Hi, the panel mills keep asking us for a palletizing robot arm, and I'd like us to build one: the arm on its own pedestal, complete with a vacuum gripper and the lines that feed it. It takes wood panels off a conveyor and stacks them all round itself, which two people do by hand today. Panels measure up to 2,800 x 1,250 mm and weigh up to 130 kg. They stick together, so it must be able to tip a panel by some 20 degrees to shed a second one. Stacks start on a pallet, 150 mm off the floor, and end at 1.8 m.

It should carry 210 kg at the tool flange, gripper included, and reach 3,300 mm from its upright axis to the wrist centre. Count on 5,700 N at the flange in a hard stop. The three main axes should do at least 90 degrees a second. The tool flange has to follow ISO 9409-1 with the 160 mm circle, because customers swap grippers. The halls are full of wood dust, so IP65 please. Our existing cabinet supplies 400 V three-phase and 24 V, and there is air at 6 bar. All of it together must stay under 2.1 t, which is what the mills' hall cranes lift.

We plan on 400 a year, and one should cost us no more than 60,000 euros to build, without the cabinet. You know our sort of shop: turning, milling, boring, gear hobbing (but no grinding or lapping of teeth), sheet metal, welding, paint and assembly. Foundries, forges, hardeners, extruders, plastics and rubber moulders and drive makers are all within a day's drive.

# The design

## What 210 kg at 3.3 m asks for

The payload weighs 2.06 kN. The gripper's cups end 311 mm beyond the flange, and the flange lies 240 mm from the wrist centre, so a panel held upright pulls 0.55 m out from the wrist. To serve the stacks with the gripper facing down, the wrist centre must work from 0.70 to 2.35 m above the floor. A 900 mm pedestal and a shoulder 590 mm above it put the shoulder at 1.49 m, between the two.

| Choice | Taken | Alternative, at the brief's limits | Why it loses |
|---|---|---|---|
| Machine | six-axis arm | four-axis arm whose linkage keeps the flange level | can't tip a panel |
| Shoulder | 750 mm ahead of axis 1 (A1) | above axis 1 | payload moment at the shoulder (A2) rises from 2.06 x 2.55 = 5.3 to 6.8 kN m |
| Balance of A2 | gas cylinder | counterweight 0.6 m behind | 6.1 kN m needs 1,040 kg |
| | | none | about 13 kN m on a 7 kN m drive |
| Motors of A4 and A5 | behind the elbow | at the wrist | 21 kg moved 1.5 m forward adds 0.31 kN m at A2 |

The links are 1,350 and 1,200 mm long, which with the 750 mm offset gives 3,301 mm.

## The shoulder is the tight spot

Everything stretched out level asks about 13 kN m of A2. The balancer has a 50.2 mm bore and a 25 mm rod, which leaves 1,488 mm². Filled to 182 bar, it pulls 27 kN with the link upright. With the link level the gas is near 204 bar: 30.4 kN x 201 mm = 6.1 kN m. About 6.9 kN m remains for the drive, an estimate still to be tested.

The 400 mm stroke pushes 0.6 l into one 3.5 l accumulator. At 300 bar, the 70 mm tube sees 94 MPa at its bore, against S355's yield point of 355; the fatigue of its welds isn't worked out yet. A bursting disc opens at 330 bar.

| Axis | Steady load, kN m | Reducer rating, kN m | Motor x ratio, kN m |
|---|---|---|---|
| A1 | payload at 1 rad/s²: 210 x 3.3² = 2.3 | 7.0 | 27 N m x 257 = 6.9 |
| A2 | about 6.9 | 7.0 | 36 N m x 267 = 9.6 |
| A3 | payload 2.06 x 1.75 = 3.6, with a wrist of about 105 kg 1.1 m out 4.7 | 5.4 | 27 N m x 252 = 6.8 |
| A4 | 2.06 x 0.55 = 1.1 | 1.6 | 11 N m x 198 = 2.2 |
| A5 | 1.1 | 1.6 | 11 N m x 210 = 2.3 |
| A6 | payload 0.3 m off centre: 0.6 | 1.0 | 11 N m x 131 = 1.4 |

The reducers' own main bearings carry the joints; at A5 a ball bearing also supports the fork's second cheek. Price settles the motors: A1 and A3 share one size, and the three wrist axes another.

## Feeding three axes through one arm

The A4 and A5 motors sit 174 mm apart behind the elbow. With 126 mm flanges they leave 48 mm between them, so the A6 motor goes inside the arm, on the back of the wrist. Two tubes, 35 x 2 mm, run forward past the A3 input shaft to spur stages of 17 to 70 teeth. A hollow shaft takes A5 on, and a centre shaft inside it takes A6.

A6 then crosses the wrist by mitre gears and three spur gears in the fork's cheek. Two gears alone would each be 124 mm across; three stay at 56, 72 and 56 mm. Hobbed teeth that are hardened but not ground need room for distortion, so each pair has 0.2 mm of backlash at module 2.

## Holding the panel

Seven bars carry 98 cups of 66 mm. At 200 mbar they hold 98 x 68 N = 6.7 kN in a straight pull, against 1.3 kN of panel, or 3.5 kN in the hard stop. A 1 mm restrictor in each cup limits the loss through open ones. The bars form two zones with a check valve each. The smaller zone, 42 cups, still holds 2.9 kN if the other leaks. That carries the panel, but a hard stop would throw it off. So before the arm lifts a panel in a mill, the cell needs a fence round the whole reach, strong enough to catch a panel, with interlocked gates and a conveyor opening that lets no one in; its height and distance have to be worked out, and it costs floor space.

## Pieces and processes

At 400 a year, sand casting gives the large hollow bodies their seats, ribs and stops in one piece, without the tooling of a die casting or the hours of a weldment. It asks for 2° of draft, 4 mm of stock on machined faces, and openings that let the cores out.

| Pieces | Material | Process |
|---|---|---|
| Base frame, column, link arm, wrist body, swing housing | ductile iron | sand cast, milled |
| Arm, wrist gear housing, wrist covers | aluminium A356 | sand cast, milled or turned |
| Spur gears and pinions | 16MnCr5 | turned, hobbed, case-hardened |
| Connecting shafts | S355 | sawn tube, welded to turned stubs |
| Tool flange, pins, rod eye | 42CrMo4 | turned or milled |
| Balancer eye, tube, head | S355 | machined, welded |
| Gland, piston | cast iron | turned from bar |
| Pedestal | S235 | laser-cut, rolled, welded |
| Gripper frame | aluminium 6063; plates 6061 | sawn tube and laser-cut plate, welded |
| Hose guide box; its pan | aluminium 5052; ABS | laser-cut and bent; vacuum-formed |
| Converter box | PC-ABS | injection moulded |

The arm is aluminium because its weight hangs on A2. About 300 mm ahead of the elbow it is an oval of 274 x 164 mm with an 11 mm wall. With the load's centre 0.3 m ahead of the flange, the hard stop bends it there with 5.7 kN x 1.44 m = 8.2 kN m, or about 21 MPa. The wrist body's slim neck sees nearly 70 MPa, so it is iron.

Reducers, motors, mitre gears, bearings, seals, valves, blower, cups and energy chain are bought.

## Lines that turn with six axes

Cables rise through a 100 mm bore in A1, with 1,450 mm between their clamps and a slack loop below. Conduits pass A2 and A3 in open loops. In the guide box, a sprung carriage with 170 mm of travel takes back the gripper's supply. A4, A5 and A6 have a hose loop each.

A1 turns more than a full circle, so its end stop trails 86 mm each way in a track.

## Assembly and service

The pedestal is welded and anchored first. Column, A1 reducer and base frame go on it as one unit, then link arm and arm, each with its reducer. The wrist is built on the bench and slid into the arm. The connecting shafts follow from the rear, then balancer, hoses and gripper. Five motors come off from outside. The A6 motor comes out only with the wrist, the price of a slim arm.

## Check against the brief

- **210 kg at full reach:** to be tested; A2 uses about 6.9 of 7.0 kN m, so the larger reducer called for below must raise that rating too.
- **130 kg panel:** within the payload, so to be tested with it; with a gripper of about 65 kg it makes 195 kg.
- **Panel size:** met; the cups cover 2,586 x 976 mm, and the largest panel overhangs them by 107 and 137 mm.
- **Reach:** met, 3,301 mm.
- **Stacks from 150 mm to 1.8 m:** met, both at 2.3 m from axis 1, which is at most 1.77 m from the shoulder, of 2.55.
- **Tipping by 20°:** met; A5 turns ±122.5°.
- **5,700 N hard stop:** missed; A2 sees 6.9 + 3.64 x 2.79 = 17.1 kN m, against a peak of 17.5, but 18.1 if the load's centre lies 0.3 m ahead of the flange, and a panel on the cups puts it about there. Before the foundry makes patterns, A2 needs a larger reducer, its peak at least a tenth above 18.1 kN m plus what braking the arm's own mass adds, still to be worked out. It adds weight and cost and changes the seats and end stops in the column and link arm. A3 sees 4.7 + 3.64 x 1.74 = 11.0 kN m of its 12.0 before such braking, so it may need one too. Sideways, the stop would put 5.7 x 3.84 = 21.9 kN m on A1, against a peak of 13.0: the buyer must say whether it can act that way, and if so A1 needs a larger drive.
- **90°/s:** met; the slowest main axis, A2, does 101, and its larger reducer must not take it below 90.
- **Tool flange:** met; 160 mm circle, 100 mm pilot.
- **IP65:** to be tested; the orders for motors, blower and valves must also ask for it.
- **Supplies:** met in voltage and pressure; drives and blower take 400 V, controls 24 V, valves 6 bar. Whether the cabinet has the six inverter outputs, of 8 to 22 A, must be asked.
- **Under 2.1 t:** to be tested by weighing; 1,889 kg by estimate, to which A2's larger reducer adds.
- **400 a year:** served by sand castings, sheet and sawn tube.
- **60,000 euros:** not costed, and quotes for castings and bought parts must settle it; shared motors, a single accumulator and sand castings serve it.

Trade-offs I accept, but for those still open:

- Unground gears run louder and wear sooner.
- Far round A4 and A6 the hoses bend to 55 to 75 mm, less than half the advised radius. They would wear early if every cycle went there. This stays open: longer loops or narrower limits on A4 and A6 must restore the advised radius.
- The gripper can meet the hose holders with A5 bent far back, and the column or link arm with the arm folded. The cell's program must prevent both.
- The A1 stop takes the drive's peak torque and an overrun at jogging speed, not a laden one at full speed. There the controller's limits and the brakes must stop A1. So the limit must be safety-rated and cap the speed toward each end: a laden A1 then meets its stop at jogging speed at most and keeps its full circle. Before release the stopping angle has to be measured to set that cap, and the cabinet may need a safety module.
- Motor pilots and most reducer pilots have only 0.02 mm of play, so the large seats are each gauged and finished to size, which costs machining time.

Four changes called for above are still open and not in the model: it has the smaller A2 reducer with its seats and end stops, and the tight hose loops, and lacks the fence and A1's safety-rated limit.

design.py (build123d, millimetres) builds the pieces and their assembly, and ends with product, the parts list, where each made piece names the folder of its shop programs. Its other words: bodies: what moves as one, the first standing still; joins: how the copies of a body hold; joints: a tree, each at 0 in the pose drawn; stops: copies that meet at the end of a range; loops: pins that close a linkage; couples: gears, screws, belts and cables; followers: pushed along until they touch; springs: their two ends; order: each copy with the way it comes from, and how far; show: about six seconds of the product at work; stands: false if it is held, hung or bolted down; mounted: what a wall, door or bench holds; pushed: stays until it is moved on; slings: cloth or cord fast to two bodies; carries: the load of its use; yearly: how many are made in a year; spec: the ratings, loads, sizes and flows of such a product; drives: what moves each axis; tools: tool points with their payload; harnesses: wires and cables with their ends, holds and runs, cut to length. Part 1 of 7:

FILE: design.py
"""Six-axis shelf-mounted robot (210 kg, 3,300 mm reach) on a pedestal, with its hose package and a vacuum gripper for panels."""

import math
from bisect import bisect
from functools import cache
from itertools import accumulate
from typing import NamedTuple

from build123d import *


# ---------------------------------------------------------------- Axes and pose
PEDESTAL_H = 900
SHOULDER_X, SHOULDER_Z = 750, 590  # A2 ahead of A1 and above the mounting face
LINK_L = 1350  # A2 to A3
ARM_L, ARM_DROP = 1200, 41  # A3 to the wrist centre; A4 below A3
FLANGE_X = 240  # wrist centre to the tool flange
POSE = {"A1": 16, "A2": -71, "A3": 121, "A4": 0, "A5": 40, "A6": -23}
LIMITS = {"A1": (-185, 185), "A2": (-120, 70), "A3": (-120, 155), "A4": (-350, 350), "A5": (-122.5, 122.5), "A6": (-350, 350)}

# Each link's frame: x forward along the link, y to the robot's left.
FLOOR = Location()
BASE = Pos(0, 0, PEDESTAL_H) * Rot(0, 0, 180)
COLUMN = BASE * Rot(0, 0, -POSE["A1"])
LINK = COLUMN * Pos(SHOULDER_X, 0, SHOULDER_Z) * Rot(0, POSE["A2"], 0)
ARM = LINK * Pos(LINK_L, 0, 0) * Rot(0, POSE["A3"], 0)
ARM_END = ARM * Pos(ARM_L, 0, -ARM_DROP)
WRIST = ARM_END * Rot(POSE["A4"], 0, 0)
SWING = WRIST * Rot(0, POSE["A5"], 0)
HAND = SWING * Rot(POSE["A6"], 0, 0)
GRIPPER = HAND * Pos(FLANGE_X, 0, 0) * Rot(0, -90, 0) * Rot(0, 0, 180)  # z up, y along the panel

# ---------------------------------------------------------------- Shop sizes
STOCK = 4  # on the machined faces of castings
DRAFT = 2  # degrees
LEAD = 0.8  # lead-in chamfer of seats and spigots
PLAY, PILOT_PLAY = 0.04, 0.02  # off a spigot's diameter; h6 in H6 on the motors and reducers, whose pilots set the gear meshes
PITCH = {3: 0.5, 4: 0.7, 5: 0.8, 6: 1, 8: 1.25, 10: 1.5, 12: 1.75, 16: 2, 20: 2.5, 24: 3}
CLEAR = {3: 3.4, 4: 4.5, 5: 5.5, 6: 6.6, 8: 9, 10: 11, 12: 13.5, 16: 17.5, 24: 26}
CAP_HEAD = {3: (5.5, 2.5), 4: (7, 3), 5: (8.5, 4), 6: (10, 5), 8: (13, 6), 10: (16, 8), 12: (18, 10), 16: (24, 14)}  # ISO 4762: head, key
CLINCH = {4: (5.4, 7.9, 2), 6: (8.7, 11, 4)}  # self-clinching nut: shank, body, height
HEX_NUT = {6: (10, 5.2), 8: (13, 6.8), 10: (16, 8.4), 24: (36, 21.5)}  # ISO 4032: flats, height
DOWEL_L, DOWEL_PLAY = {6: 16, 10: 24}, 0.03  # diamond pins, which clock each reducer, and so its mastering mark, to its link
PLUG_D, PLUG_PITCH, PLUG_SPOT = 16, 1.5, 24  # DIN 908 oil plug
GAUGE_THREAD, GAUGE_REACH, GAUGE_GAP, GAUGE_CAP_D = (10, 1, 10), 61, 2, 16  # mastering cartridge: thread; seat to the tip of its pin; on to the other link
NOTCH_D, NOTCH_DEPTH, GROOVE_D = 8, 1, 6  # the drilled cone that this pin finds; the grooves of A4 and A6, which a 6 mm pin lines up
BUFFER_RING, HORN_D = (25, 60, 30), 58  # end stops of A2 and A3: bore, diameter and height of the buffer; the cast horn behind it
CENTRE, ACROSS = ((0, 0),), Rot(0, 0, 90)
ADD, CUT, KEEP = Mode.ADD, Mode.SUBTRACT, Mode.INTERSECT
WAYS = {"+X": (1, 0, 0), "-X": (-1, 0, 0), "+Y": (0, 1, 0), "-Y": (0, -1, 0), "+Z": (0, 0, 1), "-Z": (0, 0, -1)}


# ---------------------------------------------------------------- Features
def facing(way, x=0, y=0, z=0):
    """The plane through a point that looks one way."""
    return Plane((x, y, z), x_dir=(0, 1, 0) if "X" in way else (1, 0, 0), z_dir=WAYS[way])


def polar(r, angle):
    return r * math.cos(math.radians(angle)), r * math.sin(math.radians(angle))


def circle_of(d, count, start=0):
    return [polar(d / 2, start + 360 * k / count) for k in range(count)]


def corners(w, h):
    return [(-w / 2, -h / 2), (w / 2, -h / 2), (w / 2, h / 2), (-w / 2, h / 2)]


def moved(place, points):
    return [tuple((place * Pos(*p)).position)[:2] for p in points]


def revolved(profile, on, at):
    section = Plane.XZ * outline([(p[0] / 2, *p[1:]) for p in dict.fromkeys(profile)])
    solid = Solid.revolve(section, 360, Axis.Z)
    return [on * Pos(*p) * solid for p in at]


def turned(profile, on=Plane.XY, mode=ADD, at=CENTRE):
    """Revolves a closed profile of (diameter, height) about the plane's normal; a third number rounds that corner."""
    add(revolved(profile, on, at), mode=mode, clean=False)


def rod(on, d, z0, z1, mode=ADD, at=CENTRE, bore=0):
    turned([(bore, z0), (d, z0), (d, z1), (bore, z1)], on, mode, at)


def boss(on, d, z0, z1, mode=ADD, at=CENTRE):
    """A cast round, d across at z1, that widens toward z0 by the draft."""
    turned([(0, z0), (d + 2 * abs(z1 - z0) * math.tan(math.radians(DRAFT)), z0), (d, z1), (0, z1)], on, mode, at)


def outline(points, r=0):
    """A sketch through corners (x, y), rounded by r or by a corner's own third number."""
    clockwise = sum(a[0] * b[1] - a[1] * b[0] for a, b in zip(points, [*points[1:], points[0]])) < 0
    face = Face(Wire.make_polygon([p[:2] for p in (points[::-1] if clockwise else points)]))
    for p in points:
        if radius := (p[2] if len(p) > 2 else r):
            face = face.fillet_2d(radius, [face.vertices().sort_by_distance((*p[:2], 0))[0]])
    return face


def egg(a, ra, b, rb):
    """A sketch of two circles and their tangents."""
    a, b = Vector(a), Vector(b)
    way = math.degrees(math.atan2((b - a).Y, (b - a).X))
    side = math.degrees(math.acos((ra - rb) / (b - a).length))
    big = [a + Vector(polar(ra, way + t)) for t in (side, 180, -side)]
    small = [b + Vector(polar(rb, way + t)) for t in (-side, 0, side)]
    return Face(Wire([Edge.make_three_point_arc(*big), Edge.make_line(big[2], small[0]), Edge.make_three_point_arc(*small), Edge.make_line(small[2], big[0])]))


def prism(on, sketch, z0, z1, mode=ADD, taper=0):
    """Extrudes a sketch from z0 to z1 over the plane; taper narrows it toward z1."""
    face = on.offset(z0) * sketch
    extrude(face if z1 > z0 else -face, abs(z1 - z0), taper=taper, mode=mode, clean=False)


def block(x0, x1, y0, y1, z0, z1, mode=ADD, r=0):
    prism(Plane.XY, outline([(x0, y0), (x1, y0), (x1, y1), (x0, y1)], r), z0, z1, mode)


def steps(z, *lands, edge=LEAD):
    """The outside of a turned piece: from z, each land's (diameter, end), chamfered at both ends."""
    points = []
    for d, end in lands:
        points, z = points + [(d, z), (d, end)], end
    (d0, z0), (d1, z1) = points[0], points[-1]
    return [(d0 - 2 * edge, z0), (d0, z0 + abs(edge)), *points[1:-1], (d1, z1 - abs(edge)), (d1 - 2 * edge, z1)]


def bores(z, *lands, edge=LEAD):
    """The inside of a turned piece, with a lead-in at both mouths."""
    return steps(z, *lands, edge=-edge)


class Round(NamedTuple):
    """A turned piece: outside and inside as (diameter, height), both rising."""
    outside: list
    inside: list = None

    def revolve(self, on=Plane.XY):
        inside = self.inside or [(0, self.outside[0][1]), (0, self.outside[-1][1])]
        turned(self.outside + inside[::-1], on)

    def bore(self):
        turned([(0, self.inside[0][1]), *self.inside, (0, self.inside[-1][1])], mode=CUT)


class Seat(NamedTuple):
    """A machined round: its floor, diameter and height. A fit has a lead-in."""
    name: str
    on: Plane
    d: float
    rise: float
    fit: bool = False
    at: list = CENTRE

    def chips(self):
        mouth = [(self.d, self.rise - LEAD), (self.d + 2 * LEAD, self.rise)] if self.fit else [(self.d, self.rise)]
        return revolved([(0, 0), (self.d, 0), *mouth, (0, self.rise)], self.on, self.at)


class Pad(NamedTuple):
    """A milled flat, w by h."""
    name: str
    on: Plane
    w: float
    h: float
    rise: float = 2 * STOCK

    def chips(self):
        return [self.on * Solid.extrude(outline(corners(self.w, self.h), 10), (0, 0, self.rise))]


class Holes(NamedTuple):
    """Holes that go in from a plane: "plain", "tapped" or "reamed". spot is a counterbore that rises from that plane."""
    name: str
    on: Plane
    at: list
    d: float
    depth: float
    kind: str = "plain"
    blind: bool = False
    spot: float = 0
    rise: float = 0
    fine: float = 0
    pointed: bool = False  # reamed right down to the drill's point

    @property
    def pitch(self):
        return self.fine or PITCH[self.d]

    @property
    def drill(self):
        """Diameter and depth of the drilled hole."""
        if self.kind == "tapped":
            return round(self.d - self.pitch + 0.01, 1), self.depth + 2 * self.pitch * self.blind
        return (round(self.d) - (0.2 if self.d < 13 else 0.5), self.depth + (self.blind and not self.pointed)) if self.kind == "reamed" else (self.d, self.depth)

    @property
    def threads(self):
        return [{"male": False, "d": self.d, "pitch": self.pitch, "from": tuple(self.on.from_local_coords((*p, 0))),
                 "to": tuple(self.on.from_local_coords((*p, -self.depth)))} for p in self.at]

    def places(self, frame, lift=0):
        """Where a screw stands in each hole, its head lift above the plane."""
        return [frame * self.on.location * Pos(*p, lift) for p in self.at]

    def backs(self, frame):
        """Where a nut stands behind each hole."""
        return [place * Rot(180, 0, 0) for place in self.places(frame, -self.depth)]

    def chips(self):
        core, deep = self.drill
        top = [(0, self.rise), (self.spot, self.rise), (self.spot, 0)] if self.spot else [(0, 0)]
        end = [(core, -self.depth), (core, -deep)] if deep > self.depth else []
        return revolved([*top, (self.d, 0), (self.d, -self.depth), *end, (0, -deep - 0.3 * self.d * self.pointed)], self.on, self.at)


class ORing(NamedTuple):
    """A face seal and its groove (ISO 3601-2, squeezed by a quarter); the plane looks out of the groove."""
    bore: float
    cord: float
    on: Plane

    @property
    def depth(self):
        return 0.75 * self.cord

    def place(self, frame):
        return frame * self.on.location * Pos(0, 0, -self.depth / 2)

    def chips(self):
        inner, outer = self.bore, self.bore + 2.8 * self.cord
        return revolved([(inner, 0), (outer, 0), (outer, -self.depth), (inner, -self.depth)], self.on, CENTRE)


class Notch(NamedTuple):
    """The cone of a drill's point, in which a gauge cartridge finds the zero of an axis."""
    on: Plane

    def chips(self):
        return revolved([(0, 1), (NOTCH_D, 1), (NOTCH_D, -NOTCH_DEPTH), (0, -NOTCH_DEPTH - 0.3 * NOTCH_D)], self.on, CENTRE)


def tapped(name, on, at, d, depth, **more):
    return Holes(name, on, at, d, depth, "tapped", **{"blind": True, **more})


def oil_ports(on, at, depth, rise=STOCK):
    return Holes("oil ports", on, at, PLUG_D, depth, "tapped", spot=PLUG_SPOT, rise=rise, fine=PLUG_PITCH)


def dowel_hole(on, at, d, **more):
    return Holes("dowel", on, [at], d, DOWEL_L[d] / 2, "reamed", True, **more)


def dowel_socket(at, d, z, way):
    """The hole in a reducer's face that slides over the pin; way is 1 or -1 along z."""
    rod(Plane.XY, d + DOWEL_PLAY, z, z + way * (DOWEL_L[d] / 2 + 1), CUT, [at])


def gauge_holes(on, depth):
    """The thread of a gauge cartridge, and the way of its pin."""
    d, pitch, long = GAUGE_THREAD
    return [tapped("gauge cartridge", on, CENTRE, d, long + 2, fine=pitch), Holes("gauge pin", on, CENTRE, 7, depth)]


def buffer_holes(name, on, at):
    """The spot face is also the cradle in the horn."""
    return tapped(name, on, at, 10, 22, spot=BUFFER_RING[1] + 0.4, rise=BUFFER_RING[2] + 6)


def stop_lug(on, buffer, horn, foot):
    """A cast lug: the buffer stands on it at the height foot and leans on its horn, which takes the blow."""
    r = 26 + foot * math.tan(math.radians(DRAFT))
    prism(on, egg(buffer, r, horn, r), 0, foot + 3, taper=DRAFT)
    boss(on, HORN_D, 0, foot + BUFFER_RING[2] + 4, at=[horn])


def set_screw_hole(d, hub_d, bore, z):
    """Through a hub, a quarter turn from its key."""
    return tapped("set screw", facing("+Y", 0, hub_d / 2, z), CENTRE, d, (hub_d - bore) / 2 + 2, blind=False)


def machine(*features):
    """Cuts seats, pads and holes."""
    add([solid for feature in features for solid in feature.chips()], mode=CUT, clean=False)


# ---------------------------------------------------------------- Flowing bodies
def even(rows, count):
    """Rows at even steps, on curves that pass through the given ones and never overshoot them."""
    gaps = [math.dist(a[:4], b[:4]) for a, b in zip(rows, rows[1:])]
    rates = [[(v - u) / h for u, v in zip(a, b)] for a, b, h in zip(rows, rows[1:], gaps)]
    slopes = [rates[0], *([2 * p * q / (p + q) if p * q > 0 else 0 for p, q in zip(a, b)] for a, b in zip(rates, rates[1:])), rates[-1]]
    starts, out = [0, *accumulate(gaps)], []
    for i in range(count):
        s = i * starts[-1] / (count - 1)
        k = min(bisect(starts, s), len(gaps)) - 1
        t, h = (s - starts[k]) / gaps[k], gaps[k]
        out.append([(1 + 2 * t) * (1 - t) ** 2 * a + t * (1 - t) ** 2 * h * p + t * t * (3 - 2 * t) * b + t * t * (t - 1) * h * q
                    for a, b, p, q in zip(rows[k], rows[k + 1], slopes[k], slopes[k + 1])])
    return out


def oval(x0, z0, x1, z1, right, left, n, wall=0):
    """A section from (x0, z0) to (x1, z1) on the parting y = 0, and from y = right to left. n: 2 an ellipse, 6 nearly square."""
    a, b = Vector(x0, 0, z0), Vector(x1, 0, z1)
    middle, along, half, edges = (a + b) / 2, (b - a).normalized(), (b - a).length / 2 - wall, []
    for high in (right + wall, left - wall):
        lean, out = math.tan(math.radians(DRAFT)) * abs(high), Vector(0, high, 0)
        turns = [(math.sin(k * math.pi / 400) ** (2 / n), math.sin((200 - k) * math.pi / 400) ** (2 / n)) for k in range(201)]
        for way in (along, -along):
            fine = [middle + way * (half - lean * s) * c + out * s for s, c in turns]
            run = [0, *accumulate((q - p).length for p, q in zip(fine, fine[1:]))]
            spots = [(bisect(run, run[-1] * k / 6) - 1, run[-1] * k / 6) for k in range(1, 6)]
            points = [fine[0], *(fine[i] + (fine[i + 1] - fine[i]) * ((s - run[i]) / (run[i + 1] - run[i])) for i, s in spots), fine[-1]]
            ends = [(out - way * lean).normalized() * run[-1] / 6, -way * run[-1] / 6]
            edges.append(Edge.make_spline(points, ends, parameters=list(range(7)), scale=False))
    return Wire(edges)


def lofted(sections, barrel=None):
    """A loft. With barrel, an axis across its last section, it ends in half a turn of that section."""
    solid = Solid.make_loft(sections)
    if barrel is None:
        return solid
    cap = solid.faces().sort_by(Axis.X)[-1]
    rim = [e for e in cap.edges() if e.center().Z > barrel.position.Z]
    return Solid(Shell([*(f for f in solid.faces() if not f.is_same(cap)), *(Face.revolve(e, 180, barrel) for e in rim)])).fix()


def flow(rows, wall=0, count=14, barrel=None):
    return lofted([oval(*row, wall) for row in even(rows, count)], barrel)


# ---------------------------------------------------------------- Motor faces
BIG_PILOT, BIG_FLANGE, BIG_BOLTS = 180, 190, circle_of(215, 4, 45)  # IEC 60072 flange FF215
SMALL_PILOT, SMALL_FLANGE, SMALL_BOLTS = 110, 126, circle_of(130, 4, 45)  # IEC 60072 flange FF130
PILOT_DEPTH = 4
CLAMP_BOLTS, TWIN_GAP = [(-42, 0), (42, 0)], 70  # feet of a conduit clamp; two conduits side by side
PAD_BOLTS = [(0, -18), (0, 18)]  # foot of a clamp on a stand
TWIN_BOLTS = [(x + math.copysign(TWIN_GAP / 2, x), y) for x, y in CLAMP_BOLTS]

# ---------------------------------------------------------------- Base frame
BASE_HALF, BASE_TOP, BASE_WALL = 415, 240, 22
BASE_RIM = (12, 35)  # underside and top of the rim
BASE_CONE = [(BASE_RIM[0], 402, 480), (200, 245, 437)]  # height, half length, half width
BASE_LEAN = 23  # of the flat sides
BASE_NECK_D, BASE_ROOF = 404, 226
FOOT = [(200, 412), (318, 412), (412, 318), (412, 225), (330, 190), (190, 330)]
FOOT_H = 32
FOOT_PINS = circle_of(920, 4, 45)
FOOT_BOLTS = [(x + u, y + v) for k, (x, y) in enumerate(FOOT_PINS) for u, v in circle_of(110, 2, 135 + 90 * k)]
FORK_WINDOW = (222, 362, 92, 170)  # fork-lift pockets: y from, to, z from, to
BASE_PORT = (200, 48, 172)  # cable way at the rear: width, z from, to
A1_SEAT_Z, A1_CARRIER_D, A1_CARRIER_BOLTS = 236, 370, circle_of(290, 18, 10)
HOOD_Z, HOOD_BOLTS = 33, [(x, y) for x in (-404, -382) for y in (-192, 192)]
# A1 turns more than once round, so its stop trails in a track under the hood
# It bears the drive's peak torque and ends an overrun at jogging speed. At full speed the controller's limits and the brakes stop A1.
TRACK_X, TRACK_Z, TRACK_W, TRACK_DEPTH, TRACK_BLOCK = -310, 220, 50, 28, (-364, -206, 170)  # the block: x from, to, half width
TRAILING_FOOT, TRAILING_TRAVEL, STOP_PAD_T = 84, 86, 22
TRACK_L = TRAILING_FOOT + 2 * (TRAILING_TRAVEL + STOP_PAD_T)
TRACK_TOP, TRACK_BOLTS = facing("+Z", TRACK_X, 0, TRACK_Z), [*corners(74, 130), *corners(74, 240)]
BASE_CLAMP_X = -248
A1_GAUGE_R, A1_NOTCH_ANGLE = 258, 25
A1_NOTCH = Notch(facing("+Z", *polar(A1_GAUGE_R, A1_NOTCH_ANGLE), BASE_TOP))

BASE_FEET = [Pad("foot", facing("-Z", x, y), 240, 240) for x, y in corners(600, 600)]
BASE_CARRIER_HOLES = Holes("carrier screws", facing("-Z", z=204), A1_CARRIER_BOLTS, CLEAR[16], A1_SEAT_Z - 204, spot=28, rise=8)
BASE_BOLT_HOLES = Holes("mounting bolts", facing("+Z", z=FOOT_H), FOOT_BOLTS, CLEAR[24], FOOT_H, spot=46, rise=20)
BASE_PIN_HOLES = Holes("locating pins", facing("+Z", z=BASE_RIM[1] + 1), FOOT_PINS, 20.07, BASE_RIM[1] + 1, "reamed")  # slide over the pins
BASE_STOP_HOLES = Holes("for an optional travel limiter", facing("+Z", 285, 0, 106), [(0, -28), (0, 28)], 8.5, 30)
BASE_TRACK_HOLES = tapped("track cover", TRACK_TOP, TRACK_BOLTS, 10, 22)
BASE_CLAMP_HOLES = Holes("cable clamp", facing("+Z", BASE_CLAMP_X, 0, TRACK_Z), PAD_BOLTS, CLEAR[8], TRACK_Z - BASE_PORT[2])
BASE_HOOD_HOLES = tapped("hood screws", facing("+Z", z=HOOD_Z), HOOD_BOLTS, 8, HOOD_Z - BASE_RIM[0], blind=False)
BASE_EARTH_HOLE = BASE_HOOD_HOLES._replace(name="earth screw", at=[(-403, 120)], spot=28, rise=2 * STOCK)
BASE_CUTS = [*BASE_FEET, BASE_CARRIER_HOLES, Seat("top face", facing("+Z", z=BASE_TOP), BASE_NECK_D + 12, 2 * STOCK),
             Seat("A1 carrier seat", facing("+Z", z=A1_SEAT_Z), A1_CARRIER_D, BASE_TOP - A1_SEAT_Z, True),
             *(Pad("hood ledge", facing("+Z", -398, y, HOOD_Z), 62, 52, 24) for y in (-188, 188)),
             Pad("track face", facing("+Z", TRACK_X + 6, 0, TRACK_Z), 130, 350), Pad("track", TRACK_TOP.offset(-TRACK_DEPTH), TRACK_W, TRACK_L, TRACK_DEPTH),
             Seat("A1 notch pad", A1_NOTCH.on, 36, 2 * STOCK), A1_NOTCH,
             BASE_BOLT_HOLES, BASE_PIN_HOLES, BASE_STOP_HOLES, BASE_HOOD_HOLES, BASE_EARTH_HOLE, BASE_TRACK_HOLES, BASE_CLAMP_HOLES]


def base_dome(wall):
    """The oval cone with its roof and flat sides, inset by wall."""
    (z0, a0, b0), (z1, a1, b1) = BASE_CONE
    levels = [(z0, a0 - 1.3 * wall, b0 - wall), (z1 - wall, a1 - wall / 2, b1 - wall), (BASE_ROOF - wall * 1.2, BASE_NECK_D / 2 - 6 - wall, BASE_NECK_D / 2 - 4 - wall)]
    with BuildPart() as dome:
        add(Solid.make_loft([Rot(0, 0, 90) * Wire.make_ellipse(b, a, Plane.XY.offset(z)) for z, a, b in levels], ruled=True))
        low, high = BASE_HALF - wall, BASE_HALF - BASE_LEAN - wall
        prism(Plane.YZ, outline([(-low, z0), (low, z0), (high, BASE_TOP), (-high, BASE_TOP)]), -500, 500, KEEP)
        if not wall:
            fillet([e for e in dome.edges() if z0 + 1 < e.center().Z < z1 + 12 and (abs(e.center().X) > 1 or abs(e.center().Y) > high)], 14)
    return dome.part


@cache
def base_body():
    under, top = BASE_RIM
    with BuildPart() as body:
        add(base_dome(0))
        boss(Plane.XY, 2 * BASE_HALF - 12, under, top - 4)
        boss(Plane.XY, BASE_NECK_D, 190, BASE_TOP + STOCK)
        for sx, sy in corners(2, 2):
            foot = outline([(sx * x, sy * y) for x, y in FOOT], 20)
            prism(Plane.XY, foot, under, top, taper=DRAFT)
            prism(Plane.XY, foot, under, -STOCK, taper=DRAFT)
        prism(facing("+Z", 60 - BASE_HALF), outline(corners(120, 424), 10), under, HOOD_Z + STOCK, taper=DRAFT)  # ledge for the hood
        prism(Plane.XY, outline([(252, -48), (420, -90), (420, 90), (252, 48)], 12), 105, BASE_TOP - 10, CUT, taper=-9)  # front pocket
        back, front, half = TRACK_BLOCK
        prism(Plane.XY, outline([(back, -half, 48), (front, -half), (front, half), (back, half, 48)], 14), under, TRACK_Z + STOCK, taper=DRAFT / 2)
        boss(A1_NOTCH.on, 26, -42, STOCK)
    return body.part


def base_openings(mode):
    y0, y1, z0, z1 = FORK_WINDOW
    wide, low, high = BASE_PORT
    for s in (-1, 1):
        prism(Plane.YZ, outline([(s * y0, z0), (s * (y1 + 6), z0), (s * y1, z1), (s * y0, z1)], 20), -BASE_HALF, BASE_HALF, mode)
    prism(Plane.YZ, Pos(0, (low + high) / 2) * outline(corners(wide, high - low), 30), -BASE_HALF, 0, mode)


@cache
def base_room():
    with BuildPart() as room:
        add(base_dome(BASE_WALL))
        extrude(room.faces().sort_by(Axis.Z)[0], 20)
        prism(Plane.XY, outline([(218, -80), (420, -125), (420, 125), (218, 80)], 25), 84, BASE_TOP, CUT)  # wall of the front pocket
        boss(Plane.XY, 170, 150, BASE_TOP + 40)
    return room.part


def make_base_frame():
    with BuildPart() as frame:
        add(base_body())
        add(base_room(), mode=CUT)
        base_openings(CUT)
        machine(*BASE_CUTS)
    return frame.part


# ---------------------------------------------------------------- Rotating column
COLUMN_Z, COLUMN_D, COLUMN_WALL, DECK_Z = 350, 480, 14, 426
BARREL_R = 213
# Sections fan from the round foot to the shoulder: front (x, z), back (x, z), right, left, fullness.
COLUMN_ROWS = [(236, 362, -236, 362, -236, 236, 2), (244, 384, -212, 432, -232, 243, 2.1), (285, 404, -110, 505, -205, 252, 2.3),
               (345, 412, 40, 600, -165, 254, 2.8), (420, 410, 225, 700, -118, 245, 3.4), (505, 402, 420, 768, -78, 230, 4),
               (620, 386, 595, 800, -56, 215, 5), (SHOULDER_X, SHOULDER_Z - BARREL_R, SHOULDER_X, SHOULDER_Z + BARREL_R, -50, 203, 6)]
TAIL_ROWS = [(-338, 560, -338, 630, -120, 30, 3), (-300, 515, -300, 672, -150, 95, 3.5), (-240, 462, -240, 683, -160, 145, 4),
             (-140, 420, -140, 690, -164, 186, 4), (0, 430, 0, 697, -158, 204, 4), (270, 455, 270, 722, -138, 194, 4), (470, 490, 470, 745, -50, 150, 4)]
TAIL_ROOM_ROWS = [(-318, 550, -318, 648, -128, 52, 3.2), (-240, 470, -240, 682, -159, 142, 4), *TAIL_ROWS[3:]]
SIDE_WINDOW = [(135, 628, 14), (-125, 628, 40), (-178, 572, 22), (-62, 508, 30)]
TOP_OPENING = [(-165, -115, 70), (298, -115, 26), (298, 140, 40), (-165, 125, 80)]
A1_MODULE, A1_PINION_TEETH, A1_WHEEL_TEETH = 3, 24, 98
A1_MOTOR = facing("+Z", A1_MODULE * (A1_PINION_TEETH + A1_WHEEL_TEETH) / 2, 0, 440)
A1_SPIGOT_D, A1_CASE_BOLTS, A1_DOWEL = 400, circle_of(440, 18, 10), (-220, 0)
GEAR_ROOM_D, GEAR_ROOM_Z = 378, 406
TUBE_SEAL = (110, 130, 12)
A2_SEAT_Y, A2_WALL_Y, A2_CARRIER_D, A2_CARRIER_BOLTS = -20, 12, 310, circle_of(265, 16, 11.25)
A2_MOTOR = facing("+Y", SHOULDER_X, 66, SHOULDER_Z)
A2_SEAL = (55, 72, 8)
A2_STOP_R, A2_BUFFER_ANGLES, A2_HORN_ANGLES, A2_POST_ANGLE = 236, (101, -36), (90, -25), 187.5
A2_BUFFERS, A2_HORNS = [polar(A2_STOP_R, a) for a in A2_BUFFER_ANGLES], [polar(A2_STOP_R + 2, a) for a in A2_HORN_ANGLES]
A2_FLANGE, A3_FLANGE = (395, 34), (325, 28)  # of the reducers: diameter, thickness
A2_GAUGE_Y, A3_GAUGE_Y = -104, -162
PIVOT_X, PIVOT_FACE_Y, BALANCER_Y, PIN_D, PIN_ROOT_D = -290, -205, -245, 40, 45
RDC_FACE = facing("-X", -297, 0, 437)
RDC_SIZE, RDC_BOLTS, RDC_PLATE_BOLTS = (220, 150), corners(196, 126), [(-93, 0), (93, 0)]
RDC_PORT = Pos(0, -25) * outline(corners(160, 66), 18)
RAIL_FACE, RAIL_BOLTS = facing("-Y", 0, -246, 380), [(-55, 0), (55, 0)]
TAIL_PAD, TAIL_CLAMP_TURN = facing("+Y", -235, 168, 600), 55
DECK_PAD = facing("+Z", -100, 0, 434)
COLUMN_LOAD_PAD, LOAD_PAD_SIZE = facing("+Z", -296, -35, 688), (48, 200)  # on the tail
TAIL_LEDGE, TAIL_LEDGE_PLAN = ((-112, 452), 9, (-275, 552), 9), [(-90, 0), (-90, 192), (-215, 178, 60), (-290, 130), (-290, 0)]  # under the left window
OPENING_RIM = (12, 5)  # width and height


def shoulder(way, y):
    return facing(way, SHOULDER_X, y, SHOULDER_Z)


COLUMN_CASE_HOLES = tapped("A1 case screws", facing("-Z", z=COLUMN_Z), A1_CASE_BOLTS, 16, 30)
COLUMN_DOWEL_HOLE = dowel_hole(COLUMN_CASE_HOLES.on, A1_DOWEL, 10, pointed=True)
COLUMN_A1_MOTOR_HOLES = tapped("A1 motor screws", A1_MOTOR, BIG_BOLTS, 12, 22)
COLUMN_A2_MOTOR_HOLES = tapped("A2 motor screws", A2_MOTOR, BIG_BOLTS, 12, 22)
COLUMN_CARRIER_HOLES = Holes("A2 carrier screws", shoulder("+Y", A2_WALL_Y - 2), A2_CARRIER_BOLTS, CLEAR[16], A2_WALL_Y - 2 - A2_SEAT_Y, spot=26, rise=4)
COLUMN_OIL_PORTS = oil_ports(facing("+Z", -100, 0, DECK_Z - 2), [(0, -62), (0, 62)], DECK_Z - 2 - GEAR_ROOM_Z)
COLUMN_BUFFER_HOLES = buffer_holes("A2 buffers", shoulder("-Y", -86), A2_BUFFERS)
A2_GAUGE = gauge_holes(facing("+Z", SHOULDER_X, A2_GAUGE_Y, SHOULDER_Z + A2_FLANGE[0] / 2 + GAUGE_GAP + GAUGE_REACH), 56)
A2_GAUGE_SEAT = Pad("gauge seat", facing("-Y", SHOULDER_X, A2_GAUGE_Y + 10, A2_GAUGE[0].on.origin.Z + 15), 70, 30, 28)
COLUMN_RAIL_HOLES = tapped("conduit rail", RAIL_FACE, RAIL_BOLTS, 10, 18)
COLUMN_TAIL_HOLES = tapped("tail clamp", TAIL_PAD.rotated((0, TAIL_CLAMP_TURN, 0)), CLAMP_BOLTS, 8, 16)
COLUMN_DECK_HOLES = tapped("cable bracket", DECK_PAD, [(0, -18), (0, 18)], 8, 16)
COLUMN_LOAD_HOLES = tapped("load pad", COLUMN_LOAD_PAD, [(0, -76), (0, 76)], 12, 20)
COLUMN_RDC_HOLES = tapped("converter box", RDC_FACE, RDC_BOLTS, 6, 16)
COLUMN_PLATE_HOLES = tapped("converter plate", RDC_FACE, RDC_PLATE_BOLTS, 5, 14)
COLUMN_SIDE_HOLES = [tapped("for the user's fittings", side, [(-20, 0), (20, 0)], 10, 26, blind=False)
                     for side in (facing("-Y", 80, -162, 552), Plane((152, 232, 591), x_dir=(8, 3, 0), z_dir=(-3, 8, 5)))]
COLUMN_CUTS = [Seat("A1 face", facing("-Z", z=COLUMN_Z), COLUMN_D + 10, 2 * STOCK), Seat("A1 spigot seat", facing("-Z", z=COLUMN_Z + 7), A1_SPIGOT_D, 7, True),
               COLUMN_CASE_HOLES, COLUMN_DOWEL_HOLE, Pad("A1 motor face", A1_MOTOR, BIG_FLANGE + 6, BIG_FLANGE + 6, STOCK),
               Seat("A1 motor pilot", A1_MOTOR.offset(-PILOT_DEPTH), BIG_PILOT, PILOT_DEPTH, True), Seat("A1 pinion room", A1_MOTOR.offset(-72), 81, 72 - PILOT_DEPTH),
               Seat("tube seal face", facing("+Z", z=DECK_Z - 2), 150, 2), Seat("tube seal seat", facing("+Z", z=DECK_Z - 15), TUBE_SEAL[1], 13, True),
               COLUMN_A1_MOTOR_HOLES, COLUMN_OIL_PORTS, Pad("deck pad", DECK_PAD, 60, 84, STOCK), COLUMN_DECK_HOLES, Seat("tail pad", TAIL_PAD, 120, 2 * STOCK), COLUMN_TAIL_HOLES,
               Seat("A2 case room", shoulder("-Y", A2_SEAT_Y - 5), 356, 42), Seat("A2 carrier seat", shoulder("-Y", A2_SEAT_Y), A2_CARRIER_D, 5, True),
               Seat("A2 seal seat", shoulder("-Y", A2_SEAT_Y + 30), A2_SEAL[1], 30, True), COLUMN_BUFFER_HOLES,
               Seat("pivot face", facing("-Y", PIVOT_X, PIVOT_FACE_Y, SHOULDER_Z), 120, 2 * STOCK),
               Seat("pivot bore", facing("-Y", PIVOT_X, PIVOT_FACE_Y + 84, SHOULDER_Z), PIN_ROOT_D, 84, True), Pad("rail pad", RAIL_FACE, 180, 66), COLUMN_RAIL_HOLES,
               Seat("A2 motor face", A2_MOTOR, 256, STOCK), Seat("A2 motor pilot", A2_MOTOR.offset(-PILOT_DEPTH), BIG_PILOT, PILOT_DEPTH, True),
               COLUMN_A2_MOTOR_HOLES, COLUMN_CARRIER_HOLES, COLUMN_RDC_HOLES, COLUMN_PLATE_HOLES, A2_GAUGE_SEAT, *A2_GAUGE, *COLUMN_SIDE_HOLES,
               Pad("load pad", COLUMN_LOAD_PAD, LOAD_PAD_SIZE[0] + 14, LOAD_PAD_SIZE[1] + 14), COLUMN_LOAD_HOLES]
A2_AXIS = Axis((SHOULDER_X, 0, SHOULDER_Z), (0, 1, 0))


def across(sketch, right, left, mode=ADD):
    """A sketch in x and z, drawn to both sides of the parting y = 0 with draft."""
    for reach in (right, -left):
        prism(Plane.XZ, sketch, 0, reach, mode, taper=DRAFT)


def column_trim():
    """The load pad on the tail, the ledge on its left side, and the rim of the top opening."""
    (x, y, z), (wide, long) = COLUMN_LOAD_PAD.origin, LOAD_PAD_SIZE
    with BuildPart() as pad:
        across(Pos(x, z - 32) * outline(corners(wide + 2, 80), 3), long / 2 - y, long / 2 + y)
        prism(COLUMN_LOAD_PAD, outline(corners(wide + 4, long - 2), wide / 2), -80, 20, KEEP)
    with BuildPart() as ledge:
        prism(Plane.XZ, egg(*TAIL_LEDGE), -60, -200, taper=DRAFT)
        prism(Plane.XY, outline(TAIL_LEDGE_PLAN), COLUMN_Z, SHOULDER_Z, KEEP)
    with BuildPart() as rim:
        add(flow(TAIL_ROWS, -OPENING_RIM[1]), clean=False)
        prism(Plane.XY, Face(outline(TOP_OPENING).outer_wire().offset_2d(OPENING_RIM[0])), 640, 790, KEEP)
    return [pad.part, ledge.part, rim.part]


@cache
def column_body():
    trim = column_trim()
    with BuildPart() as body:
        add(flow(COLUMN_ROWS, barrel=A2_AXIS), clean=False)
        add(flow(TAIL_ROWS), clean=False)
        add(trim, clean=False)
        turned([(0, COLUMN_Z - STOCK), (COLUMN_D, COLUMN_Z - STOCK), (COLUMN_D, 366), (COLUMN_D - 60, 382), (0, 382)])
        boss(facing("-Y", PIVOT_X, 0, SHOULDER_Z), 104, 0, STOCK - PIVOT_FACE_Y)
        for buffer, horn in zip(A2_BUFFERS, A2_HORNS):
            middle = (Vector(buffer) + Vector(horn)) / 2
            across(Pos(SHOULDER_X, SHOULDER_Z) * egg(middle * 0.72, 66, middle * 0.88, 50), 51, 14)  # ear
            stop_lug(shoulder("-Y", 0), buffer, horn, -COLUMN_BUFFER_HOLES.on.origin.Y)
        turned([(0, STOCK + 4 - A2_SEAT_Y), (344, STOCK + 4 - A2_SEAT_Y), (350, 70), (0, 70)], shoulder("-Y", 0), CUT)
        prism(RAIL_FACE, outline(corners(164, 52), 10), -70, STOCK, taper=DRAFT)
        prism(COLUMN_TAIL_HOLES.on, egg(CLAMP_BOLTS[0], 18, CLAMP_BOLTS[1], 18), -70, STOCK, taper=DRAFT)
        across(Pos(RDC_FACE.origin.X + 55, RDC_FACE.origin.Z) * outline(corners(130, RDC_SIZE[1] + 10), 8), RDC_SIZE[0] / 2, RDC_SIZE[0] / 2)
        prism(RDC_FACE, outline(corners(RDC_SIZE[0] + 20, RDC_SIZE[1] + 14)), 0, 60, CUT)
    return body.part


@cache
def column_room():
    with BuildPart() as room:
        add(flow(COLUMN_ROWS, COLUMN_WALL, barrel=A2_AXIS), clean=False)
        add(flow(TAIL_ROOM_ROWS, COLUMN_WALL), clean=False)
        block(-300, 330, -300, 300, 300, DECK_Z, CUT)  # deck over the A1 gears
        prism(DECK_PAD, outline(corners(40, 68), 10), -20, STOCK, CUT)
        prism(A1_MOTOR, outline(corners(BIG_FLANGE + 2, BIG_FLANGE + 2), 14), -30, STOCK, CUT)
        rod(shoulder("+Y", 0), 2 * BARREL_R - 6, -80, A2_WALL_Y, CUT)  # wall that carries the A2 reducer
        boss(A2_MOTOR, 204, -60, STOCK, CUT)
        boss(A2_MOTOR, 30, -60, STOCK, CUT, BIG_BOLTS)
        turned([(0, -130), (A2_SEAL[0] + 7, -130), (A2_SEAL[0] + 7, -46), (156, -46, 14), (168, 10), (0, 10)], A2_MOTOR)
        boss(facing("+Y", PIVOT_X, 0, SHOULDER_Z), 76, -170, -124, CUT)
        rod(facing("-Y", PIVOT_X, 0, SHOULDER_Z), PIN_ROOT_D - 9, 100, 235)
        rod(A1_MOTOR, 73, -73, 10)
        prism(shoulder("+Y", 0), egg((0, 0), 160, (-70, 0), 112), 120, 270)  # motor pocket
        turned([(0, 320), (GEAR_ROOM_D + 8, 320), (GEAR_ROOM_D, GEAR_ROOM_Z, 12), (TUBE_SEAL[0] + 10, GEAR_ROOM_Z), (TUBE_SEAL[0] + 10, 450), (0, 450)])
    return room.part


def column_openings(mode):
    prism(Plane.XY, outline(TOP_OPENING), 575, 790, mode)
    across(outline(SIDE_WINDOW), 270, 290, mode)
    prism(RDC_FACE, RDC_PORT, -130, -50, mode)
    prism(RDC_FACE, outline(corners(170, 132), 22), -60, 20, mode)


def make_column():
    with BuildPart() as column:
        add(column_body(), clean=False)
        add(column_room(), mode=CUT, clean=False)
        column_openings(CUT)
        machine(*COLUMN_CUTS)
    return column.part


# ---------------------------------------------------------------- Link arm
LINK_PARTING, LINK_WALL = -270, 12
# x, half width, then y and half width of the inner and of the outer face
LINK_ROWS = [(-10, 203, -150, 168, -424, 128), (210, 178, -158, 128, -429, 116), (420, 152, -182, 96, -428, 102), (640, 131, -197, 80, -422, 92),
             (860, 121, -201, 76, -413, 88), (1060, 125, -201, 88, -405, 96), (1230, 147, -201, 124, -400, 122), (LINK_L, 158, -201, 138, -398, 136)]
LINK_FOOT_Y, LINK_FOOT_BACK, LINK_FOOT_D = -130, -190, 400
LINK_HEAD_Y, LINK_HEAD_BACK = -186, -226
LINK_HEAD_SLOPE = [(LINK_L - 290, -412), (LINK_L + 170, -282), (LINK_L + 170, -460), (LINK_L - 290, -460)]
LINK_ARCH = (-150, -32, 450)  # the hood's mouth: centre x, z and diameter
CRANK_R, FORK_Y, FORK_GAP, PIN_EYE_D = 205, (-184, -318), 52, 100  # the balancer's pin
LINK_PADS, LINK_PAD_T = [(225, -434), (1020, -412)], 24  # x, y
LINK_FLUTES = (620, 24, 310, 22)  # middle x, z off centre, half length, half width
LINK_CORE_HOLE = (950, 44)
A2_CASE_D, A2_CASE_BOLTS, A2_DOWEL = 345, circle_of(370, 24, 7.5), (187, 0)
A3_SEAT_Y, A3_CARRIER_D, A3_CARRIER_BOLTS = -190, 240, circle_of(190, 18, 10)
A3_STOP_R, A3_BUFFER_ANGLES, A3_HORN_ANGLES = 200, (41, -6), (28, 7)
STOP_POST_D, A2_POST_Y, A3_POST_Y = 62, -92, -151  # the cast posts that meet the buffers, and their ends
PIN_BOLTS = circle_of(58, 4, 45)

LINK_CASE_HOLES = tapped("A2 case screws", facing("+Y", y=LINK_FOOT_Y), A2_CASE_BOLTS, 12, 24)
LINK_DOWEL_HOLE = dowel_hole(LINK_CASE_HOLES.on, A2_DOWEL, 10, pointed=True)
LINK_CARRIER_HOLES = Holes("A3 carrier screws", facing("-Y", LINK_L, LINK_HEAD_BACK + 2), A3_CARRIER_BOLTS, CLEAR[16], A3_SEAT_Y - LINK_HEAD_BACK - 2, spot=26, rise=4)
LINK_OIL_PORTS = [oil_ports(facing("-Y", -100, LINK_FOOT_BACK + 2), [(0, -70), (0, 70)], 20), oil_ports(facing("-Y", LINK_L, LINK_HEAD_BACK + 2), [(0, -45), (0, 45)], 28)]
LINK_PAD_HOLES = [Holes("hose bracket", facing("-Y", x, y), PAD_BOLTS, CLEAR[8], LINK_PAD_T) for x, y in LINK_PADS]
A3_GAUGE = gauge_holes(facing("-X", LINK_L - A3_FLANGE[0] / 2 - GAUGE_GAP - GAUGE_REACH, A3_GAUGE_Y), 59)
A3_GAUGE_SEAT = Pad("gauge seat", facing("+Y", A3_GAUGE[0].on.origin.X - 15, A3_GAUGE_Y - 10), 30, 70, 23)
LINK_PIN_HOLES = tapped("pin screws", facing("-Y", 0, FORK_Y[1], CRANK_R), PIN_BOLTS, 6, 14)
LINK_CUTS = [Seat("A2 face", facing("+Y", y=LINK_FOOT_Y), LINK_FOOT_D + 5, 2 * STOCK), Seat("A2 case seat", facing("+Y", y=LINK_FOOT_Y - 36), A2_CASE_D, 36, True),
             LINK_CASE_HOLES, LINK_DOWEL_HOLE, Seat("A3 face", facing("+Y", LINK_L, LINK_HEAD_Y), 290, STOCK),
             Seat("A3 carrier seat", facing("+Y", LINK_L, A3_SEAT_Y), A3_CARRIER_D, LINK_HEAD_Y - A3_SEAT_Y, True),
             Seat("pin face", facing("-Y", 0, FORK_Y[1], CRANK_R), 80, 50), Seat("pin bore", facing("-Y", 0, FORK_Y[0] - 5.5, CRANK_R), PIN_D, FORK_Y[0] - 5.5 - FORK_Y[1], True),
             *(Pad("bracket pad", facing("-Y", x, y), 70, 150, STOCK) for x, y in LINK_PADS), LINK_CARRIER_HOLES, *LINK_OIL_PORTS, *LINK_PAD_HOLES, LINK_PIN_HOLES,
             A3_GAUGE_SEAT, *A3_GAUGE]


def link_section(x, half, inner, inner_half, outer, outer_half, wall):
    """Flat inner and outer faces, bevelled flanks and a drafted band at the parting."""
    r, band = 34 - wall, 26
    flank = [(inner - wall, 0, 0), (inner - wall, inner_half - 0.6 * wall, r), (LINK_PARTING + band, half - wall - 1.5, r), (LINK_PARTING, half - wall, 0),
             (LINK_PARTING - band, half - wall - 1.5, r), (outer + wall, outer_half - 0.6 * wall, r), (outer + wall, 0, 0)]
    upper = [e for e in outline(flank).edges() if e.center().Y > 1]
    return Plane.YZ.offset(x) * Wire([*upper, *(e.mirror(Plane.XZ) for e in upper)])


def link_loft(wall):
    return lofted([link_section(*row, wall) for row in even(LINK_ROWS, 12)], Axis((LINK_L, 0, 0), (0, 1, 0)))


@cache
def link_body():
    inward, outward = facing("+Y"), facing("-Y")
    middle, off, long, wide = LINK_FLUTES
    with BuildPart() as body:
        add(link_loft(0), clean=False)
        prism(Plane.XY, outline(LINK_HEAD_SLOPE), -200, 200, CUT)
        boss(inward, LINK_FOOT_D, LINK_FOOT_BACK, LINK_FOOT_Y + STOCK)
        boss(facing("+Y", LINK_L), 270, LINK_HEAD_BACK, LINK_HEAD_Y + STOCK)
        boss(facing("+Y", LINK_L), 140, LINK_HEAD_Y + 2 * STOCK, A3_SEAT_Y - 6, CUT)  # oil room
        prism(inward, egg(polar(170, -A2_POST_ANGLE), 56, polar(A2_STOP_R, -A2_POST_ANGLE), 38), LINK_FOOT_BACK, LINK_FOOT_Y - 3, taper=DRAFT)
        boss(inward, STOP_POST_D, LINK_FOOT_Y - 10, A2_POST_Y, at=[polar(A2_STOP_R, -A2_POST_ANGLE)])
        boss(inward, STOP_POST_D, LINK_HEAD_BACK + 14, A3_POST_Y, at=[(LINK_L - A3_STOP_R, 0)])
        boss(inward, A2_CASE_D - 2 * STOCK - 2, LINK_FOOT_Y + 2 * STOCK, LINK_FOOT_Y - 38, CUT)  # oil room
        lug = egg((0, CRANK_R), 58, (230, 135), 30)
        prism(outward, lug, -LINK_PARTING, -FORK_Y[0], taper=3 * DRAFT)
        prism(outward, lug, -LINK_PARTING, STOCK - FORK_Y[1], taper=6 * DRAFT)
        for (x, y), way in zip(LINK_PADS, (-1, 1)):
            prism(facing("-Y", x, y), outline([(-26 * way, -66, 8), (26 * way, -56, 30), (26 * way, 56, 30), (-26 * way, 66, 8)]), -12, STOCK, taper=2 * DRAFT)
        lens = Face(Wire([Edge.make_three_point_arc((-2.4 * long, 0), (0, 1.8 * wide), (2.4 * long, 0)), Edge.make_line((2.4 * long, 0), (-2.4 * long, 0))]))
        for z in (-off, off):
            add(Pos(middle, -456, z) * Rot(0, 0, 1.8) * Rot(180, 0, 0) * Solid.revolve(lens, 360, Axis.X), mode=CUT, clean=False)
    return body.part


@cache
def link_room():
    with BuildPart() as room:
        add(link_loft(LINK_WALL), clean=False)
        turned([(0, LINK_FOOT_BACK), (LINK_FOOT_D + 10, LINK_FOOT_BACK), (LINK_FOOT_D + 120, -150), (0, -150)], facing("+Y"), CUT)
        prism(Plane.XY, outline([(LINK_L - 300, -205), (LINK_L - 235, LINK_HEAD_BACK), (LINK_L + 200, LINK_HEAD_BACK), (LINK_L + 200, -205)]), -200, 200, CUT)
        prism(Plane.XY, Pos(0, LINK_WALL + 2) * outline(LINK_HEAD_SLOPE), -200, 200, CUT)
        prism(Plane.XY, outline([(290, -425), (350, -411), (890, -394), (950, -405)]), -50, 50, CUT)  # wall behind the flutes
        rod(facing("+Y", 0, 0, CRANK_R), PIN_EYE_D, FORK_Y[1] - 22, FORK_Y[0], CUT)  # both eyes stay whole round the pin
        for x, y in LINK_PADS:
            prism(facing("-Y", x, y), outline(corners(44, 90), 10), -LINK_PAD_T, -6, CUT)
    return room.part


def link_openings(mode):
    x, z, d = LINK_ARCH
    rod(facing("-Y", x, 0, z), d, -LINK_FOOT_BACK, 450, mode)
    prism(facing("-Y", y=BALANCER_Y), outline([(-90, 90), (56, 90, 30), (56, 205, 30), (120, 290), (-90, 290)]), -FORK_GAP / 2, FORK_GAP / 2, mode)
    prism(facing("-Y", LINK_L), egg((0, 0), 128, (-150, 0), 78), -LINK_PARTING - 10, 450, mode, taper=DRAFT)
    boss(facing("+Y", LINK_CORE_HOLE[0]), LINK_CORE_HOLE[1], -230, -150, mode)
    turned([(0, 4.5 - FORK_Y[0]), (PIN_D - 8, 4.5 - FORK_Y[0]), (PIN_D - 8, 3 - FORK_Y[1]), (72, 3 - FORK_Y[1]), (72, 49 - FORK_Y[1]), (0, 49 - FORK_Y[1])], facing("-Y", 0, 0, CRANK_R), mode)


def make_link_arm():
    with BuildPart() as link:
        add(link_body(), clean=False)
        add(link_room(), mode=CUT, clean=False)
        link_openings(CUT)
        machine(*LINK_CUTS)
    return link.part


# ---------------------------------------------------------------- Arm
ARM_BACK, ARM_SEAM, ARM_FRONT, ARM_D, ARM_WALL = -196, 750, 805, 234, 11
ARM_ROWS = [(x, low, x, high, -half, half, n) for x, low, high, half, n in [
    (ARM_BACK - STOCK, -205, 130, 72, 8), (-100, -197, 155, 71, 6), (0, -188, 168, 70, 5), (150, -176, 146, 72, 4.4), (300, -166, 108, 82, 3.4),
    (450, -160, 87, 99, 2.7), (620, -158, 78, 113, 2.2), (ARM_SEAM + 2, -156, 74, 115, 2)]]

SHAFT_OFFSET = 87  # the connecting shafts above and below A4
SHAFT_LINES = [(0, -SHAFT_OFFSET), (0, SHAFT_OFFSET)]
A3_FACE_Y, A3_FLOOR_Y, A3_HOUSING_D, A3_CASE_D, A3_CASE_BOLTS = -140, -76, 326, 275, circle_of(300, 24, 7.5)
A3_DOWEL = (152, 0)
A3_MOTOR = facing("+Y", y=78)
A3_SEAL = (40, 62, 8)
A3_BUFFERS, A3_HORNS = [polar(A3_STOP_R, a) for a in A3_BUFFER_ANGLES], [polar(A3_STOP_R + 2, a) for a in A3_HORN_ANGLES]
WRIST_MOTORS = facing("-X", ARM_BACK, 0, -ARM_DROP)
ARM_FACE = facing("+X", ARM_FRONT, 0, -ARM_DROP)
WRIST_PILOT_D, WRIST_BOLT_R = 184, 107
WRIST_BOLTS = [polar(WRIST_BOLT_R, side + a) for side in (0, 180) for a in range(-45, 46, 15)]
A4_DOWEL = polar(WRIST_BOLT_R, 72)
ARM_PAD_Z, ARM_PAD_XS, ARM_PAD_BOLTS = 180, (-168, 205), [(0, -32), (0, 32)]
ARM_CLAMP_FACE = facing("+Z", 330, -40, 128)
ARM_SHELF, ARM_SHELF_PLAN = facing("+Z", 440, -106, 50), [(262, 0), (275, -96), (330, -128, 60), (520, -126, 300), (650, -66), (655, 0)]  # along the right side
ARM_EYE = facing("+Y", 0, 80, 146)  # above the A3 motor
ARM_CABLE_HOLE, ARM_GROMMET_Y = facing("+Y", 172, 0, -20), (56, 80)  # for the A6 cables
VALVE_FACE, VALVE_BOLTS = facing("+Y", 330, 94, -41), [(0, -25), (0, 25)]

ARM_CASE_HOLES = tapped("A3 case screws", facing("-Y", y=A3_FACE_Y), A3_CASE_BOLTS, 12, 30)
ARM_DOWEL_HOLES = [dowel_hole(ARM_CASE_HOLES.on, A3_DOWEL, 10), dowel_hole(ARM_FACE, A4_DOWEL, 6)._replace(depth=DOWEL_L[6] / 2 + 1)]
ARM_A3_MOTOR_HOLES = tapped("A3 motor screws", A3_MOTOR, BIG_BOLTS, 12, 22)
ARM_WRIST_MOTOR_HOLES = tapped("A4 and A5 motor screws", WRIST_MOTORS, [(u + x, v + y) for x, y in SHAFT_LINES for u, v in SMALL_BOLTS], 8, 16)
ARM_WRIST_HOLES = tapped("wrist screws", ARM_FACE, WRIST_BOLTS, 10, 28)
ARM_BUFFER_HOLES = buffer_holes("A3 buffers", facing("-Y", y=-145), A3_BUFFERS)
ARM_PAD_HOLES = tapped("load pads", facing("+Z", z=ARM_PAD_Z), [(x, v) for x in ARM_PAD_XS for u, v in ARM_PAD_BOLTS], 10, 22)
ARM_CLAMP_HOLES = tapped("conduit clamp", ARM_CLAMP_FACE, TWIN_BOLTS, 8, 16)
ARM_VALVE_HOLES = tapped("valve bracket", VALVE_FACE, VALVE_BOLTS, 8, 24, blind=False)
ARM_USER_HOLES = [Holes("load pad pins", ARM_PAD_HOLES.on, [(x, 0) for x in ARM_PAD_XS], 8, 12, "reamed", True, pointed=True), Holes("shelf", ARM_SHELF.offset(2), [(-18, 0), (18, 0)], CLEAR[8], 24),
                  tapped("eye", ARM_EYE, CENTRE, 8, 16)]
ARM_TOOLING_HOLES = [*(Holes("tooling", facing("+X", x + 22, 0, ARM_PAD_Z - 7.5), [(-43, 0), (43, 0)], 6.6, 44) for x in ARM_PAD_XS), Holes("tooling", facing("+X", 26, 0, -222), CENTRE, 6.6, 62)]
ARM_CUTS = [Seat("A3 face", facing("-Y", y=A3_FACE_Y), A3_HOUSING_D + 10, 2 * STOCK), Seat("A3 case seat", facing("-Y", y=A3_FLOOR_Y), A3_CASE_D, A3_FLOOR_Y - A3_FACE_Y, True),
            Seat("A3 seal seat", facing("-Y", y=A3_FLOOR_Y + 9), A3_SEAL[1], 9, True), ARM_CASE_HOLES, *ARM_DOWEL_HOLES, ARM_BUFFER_HOLES,
            Pad("A3 motor face", A3_MOTOR, BIG_FLANGE + 20, BIG_FLANGE + 20, STOCK), Seat("A3 motor pilot", A3_MOTOR.offset(-PILOT_DEPTH), BIG_PILOT, PILOT_DEPTH, True),
            ARM_A3_MOTOR_HOLES, Pad("valve pad", VALVE_FACE, 50, 100, STOCK), ARM_VALVE_HOLES, Pad("rear face", WRIST_MOTORS, 170, 370, STOCK),
            Seat("wrist motor pilots", WRIST_MOTORS.offset(-PILOT_DEPTH), SMALL_PILOT, PILOT_DEPTH, True, SHAFT_LINES), ARM_WRIST_MOTOR_HOLES,
            Seat("wrist face", ARM_FACE, ARM_D + 10, STOCK), Seat("wrist pilot", ARM_FACE.offset(-6), WRIST_PILOT_D, 6, True), ARM_WRIST_HOLES,
            *(Pad("load pad", facing("+Z", x, 0, ARM_PAD_Z), 50, 110) for x in ARM_PAD_XS), ARM_PAD_HOLES, Pad("clamp pad", ARM_CLAMP_FACE, 194, 110), ARM_CLAMP_HOLES]


def arm_shelf():
    with BuildPart() as shelf:
        prism(Plane.XZ, Pos(ARM_SHELF.origin.X, ARM_SHELF.origin.Z - 7) * outline(corners(460, 22), 6), 0, 130, taper=DRAFT)
        prism(Plane.XY, outline(ARM_SHELF_PLAN), 0, ARM_PAD_Z, KEEP)
    return shelf.part


@cache
def arm_body():
    shelf = arm_shelf()
    with BuildPart() as body:
        add(flow(ARM_ROWS), clean=False)
        rod(ARM_FACE, ARM_D, ARM_SEAM - ARM_FRONT, STOCK)
        boss(facing("-Y"), A3_HOUSING_D, 0, STOCK - A3_FACE_Y)
        prism(A3_MOTOR, outline(corners(BIG_FLANGE + 10, BIG_FLANGE + 10), 24), -40, STOCK, taper=DRAFT)
        for buffer, horn in zip(A3_BUFFERS, A3_HORNS):
            middle = (Vector(buffer) + Vector(horn)) / 2
            prism(facing("-Y"), egg(middle * 0.74, 26, middle * 0.9, 26), 0, 132, taper=DRAFT)  # web
            stop_lug(facing("-Y"), buffer, horn, -ARM_BUFFER_HOLES.on.origin.Y)
        for x in ARM_PAD_XS:
            across(Pos(x, ARM_PAD_Z - 45) * outline(corners(38, 100), 5), 50, 50)
        across(Pos(ARM_CLAMP_FACE.origin.X, ARM_CLAMP_FACE.origin.Z - 40) * outline(corners(182, 90), 6), 60, 10)
        prism(VALVE_FACE, outline(corners(38, 88), 12), -20, STOCK, taper=DRAFT)
        add(shelf, clean=False)
        boss(ARM_EYE, 32, -ARM_EYE.origin.Y, 0)
        across(egg((0, -160), 62, (-10, -226), 16), 14, 14)  # ear under the elbow
    return body.part


@cache
def arm_room():
    with BuildPart() as room:
        add(flow(ARM_ROWS, ARM_WALL), clean=False)
        block(-260, ARM_BACK + 24, -99, 99, -250, 200, CUT)  # rear wall
        prism(A3_MOTOR, outline(corners(BIG_FLANGE, BIG_FLANGE), 24), -32, 0, CUT)
        boss(A3_MOTOR, 150, -50, 50)
        turned([(0, 30), (52, 30), (52, STOCK - A3_FLOOR_Y), (A3_CASE_D - 6, STOCK - A3_FLOOR_Y), (A3_CASE_D - 14, 190), (0, 190)], facing("-Y"))
        rod(WRIST_MOTORS, 96, -40, 20, at=SHAFT_LINES)
        rod(ARM_FACE, WRIST_PILOT_D - 8, -80, 20)
        turned([(0, -450), (24, -450), (45, -390), (45, 20), (0, 20)], ARM_FACE, at=SHAFT_LINES)  # lead the connecting shafts to their couplings
        prism(ARM_CABLE_HOLE, egg((-22, 0), 28, (22, 0), 28), 40, 110, taper=DRAFT)
    return room.part


def make_arm():
    with BuildPart() as arm:
        add(arm_body(), clean=False)
        add(arm_room(), mode=CUT, clean=False)
        machine(*ARM_CUTS, *ARM_TOOLING_HOLES, *ARM_USER_HOLES)
    return arm.part


# ---------------------------------------------------------------- Standard parts
KEY_6, KEY_5, KEY_10 = (6, 3.5, 16), (5, 3, 12), (10, 5, 45)  # DIN 6885: width, depth in the shaft, length
BEARING_6004, BEARING_6207, BEARING_6307, BEARING_61816, BEARING_6202 = (20, 42, 12), (35, 72, 17), (35, 80, 21), (80, 100, 10), (15, 35, 11)
CIRCLIP_20, CIRCLIP_35 = (19, 1.3, 1.2, 24), (33, 1.6, 1.5, 41)  # DIN 471: groove, its width, thickness, outside
CIRCLIP_62 = (65, 2.15, 2)  # DIN 472: groove, its width, thickness
PRESS, TIGHT, END_PLAY = 0.03, 0.012, 0.3  # interference of a press fit and of a bearing's or keyed hub's seat; play along a shaft


@cache
def make_cap_screw(d, length):
    head, key = CAP_HEAD[d]
    with BuildPart() as screw:
        Round(steps(-length, (d, 0), (head, d), edge=0.08 * d)).revolve()
        with BuildSketch(Plane.XY.offset(d)):
            RegularPolygon(key / 2, 6, major_radius=False)
        extrude(amount=-0.55 * d, mode=CUT)
    return screw.part


def make_set_screw(d, length):
    with BuildPart() as screw:
        Round(steps(-length, (d, 0))).revolve()
        with BuildSketch():
            RegularPolygon(d / 4, 6, major_radius=False)
        extrude(amount=-d / 2, mode=CUT)
    return screw.part


def hexagon(flats, z0, z1, on=Plane.XY):
    prism(on, outline(circle_of(flats / math.cos(math.pi / 6), 6)), z0, z1)


def make_base_bolt():
    with BuildPart() as bolt:
        rod(Plane.XY, 24, -90, 0)
        hexagon(36, 0, 15)
    return bolt.part
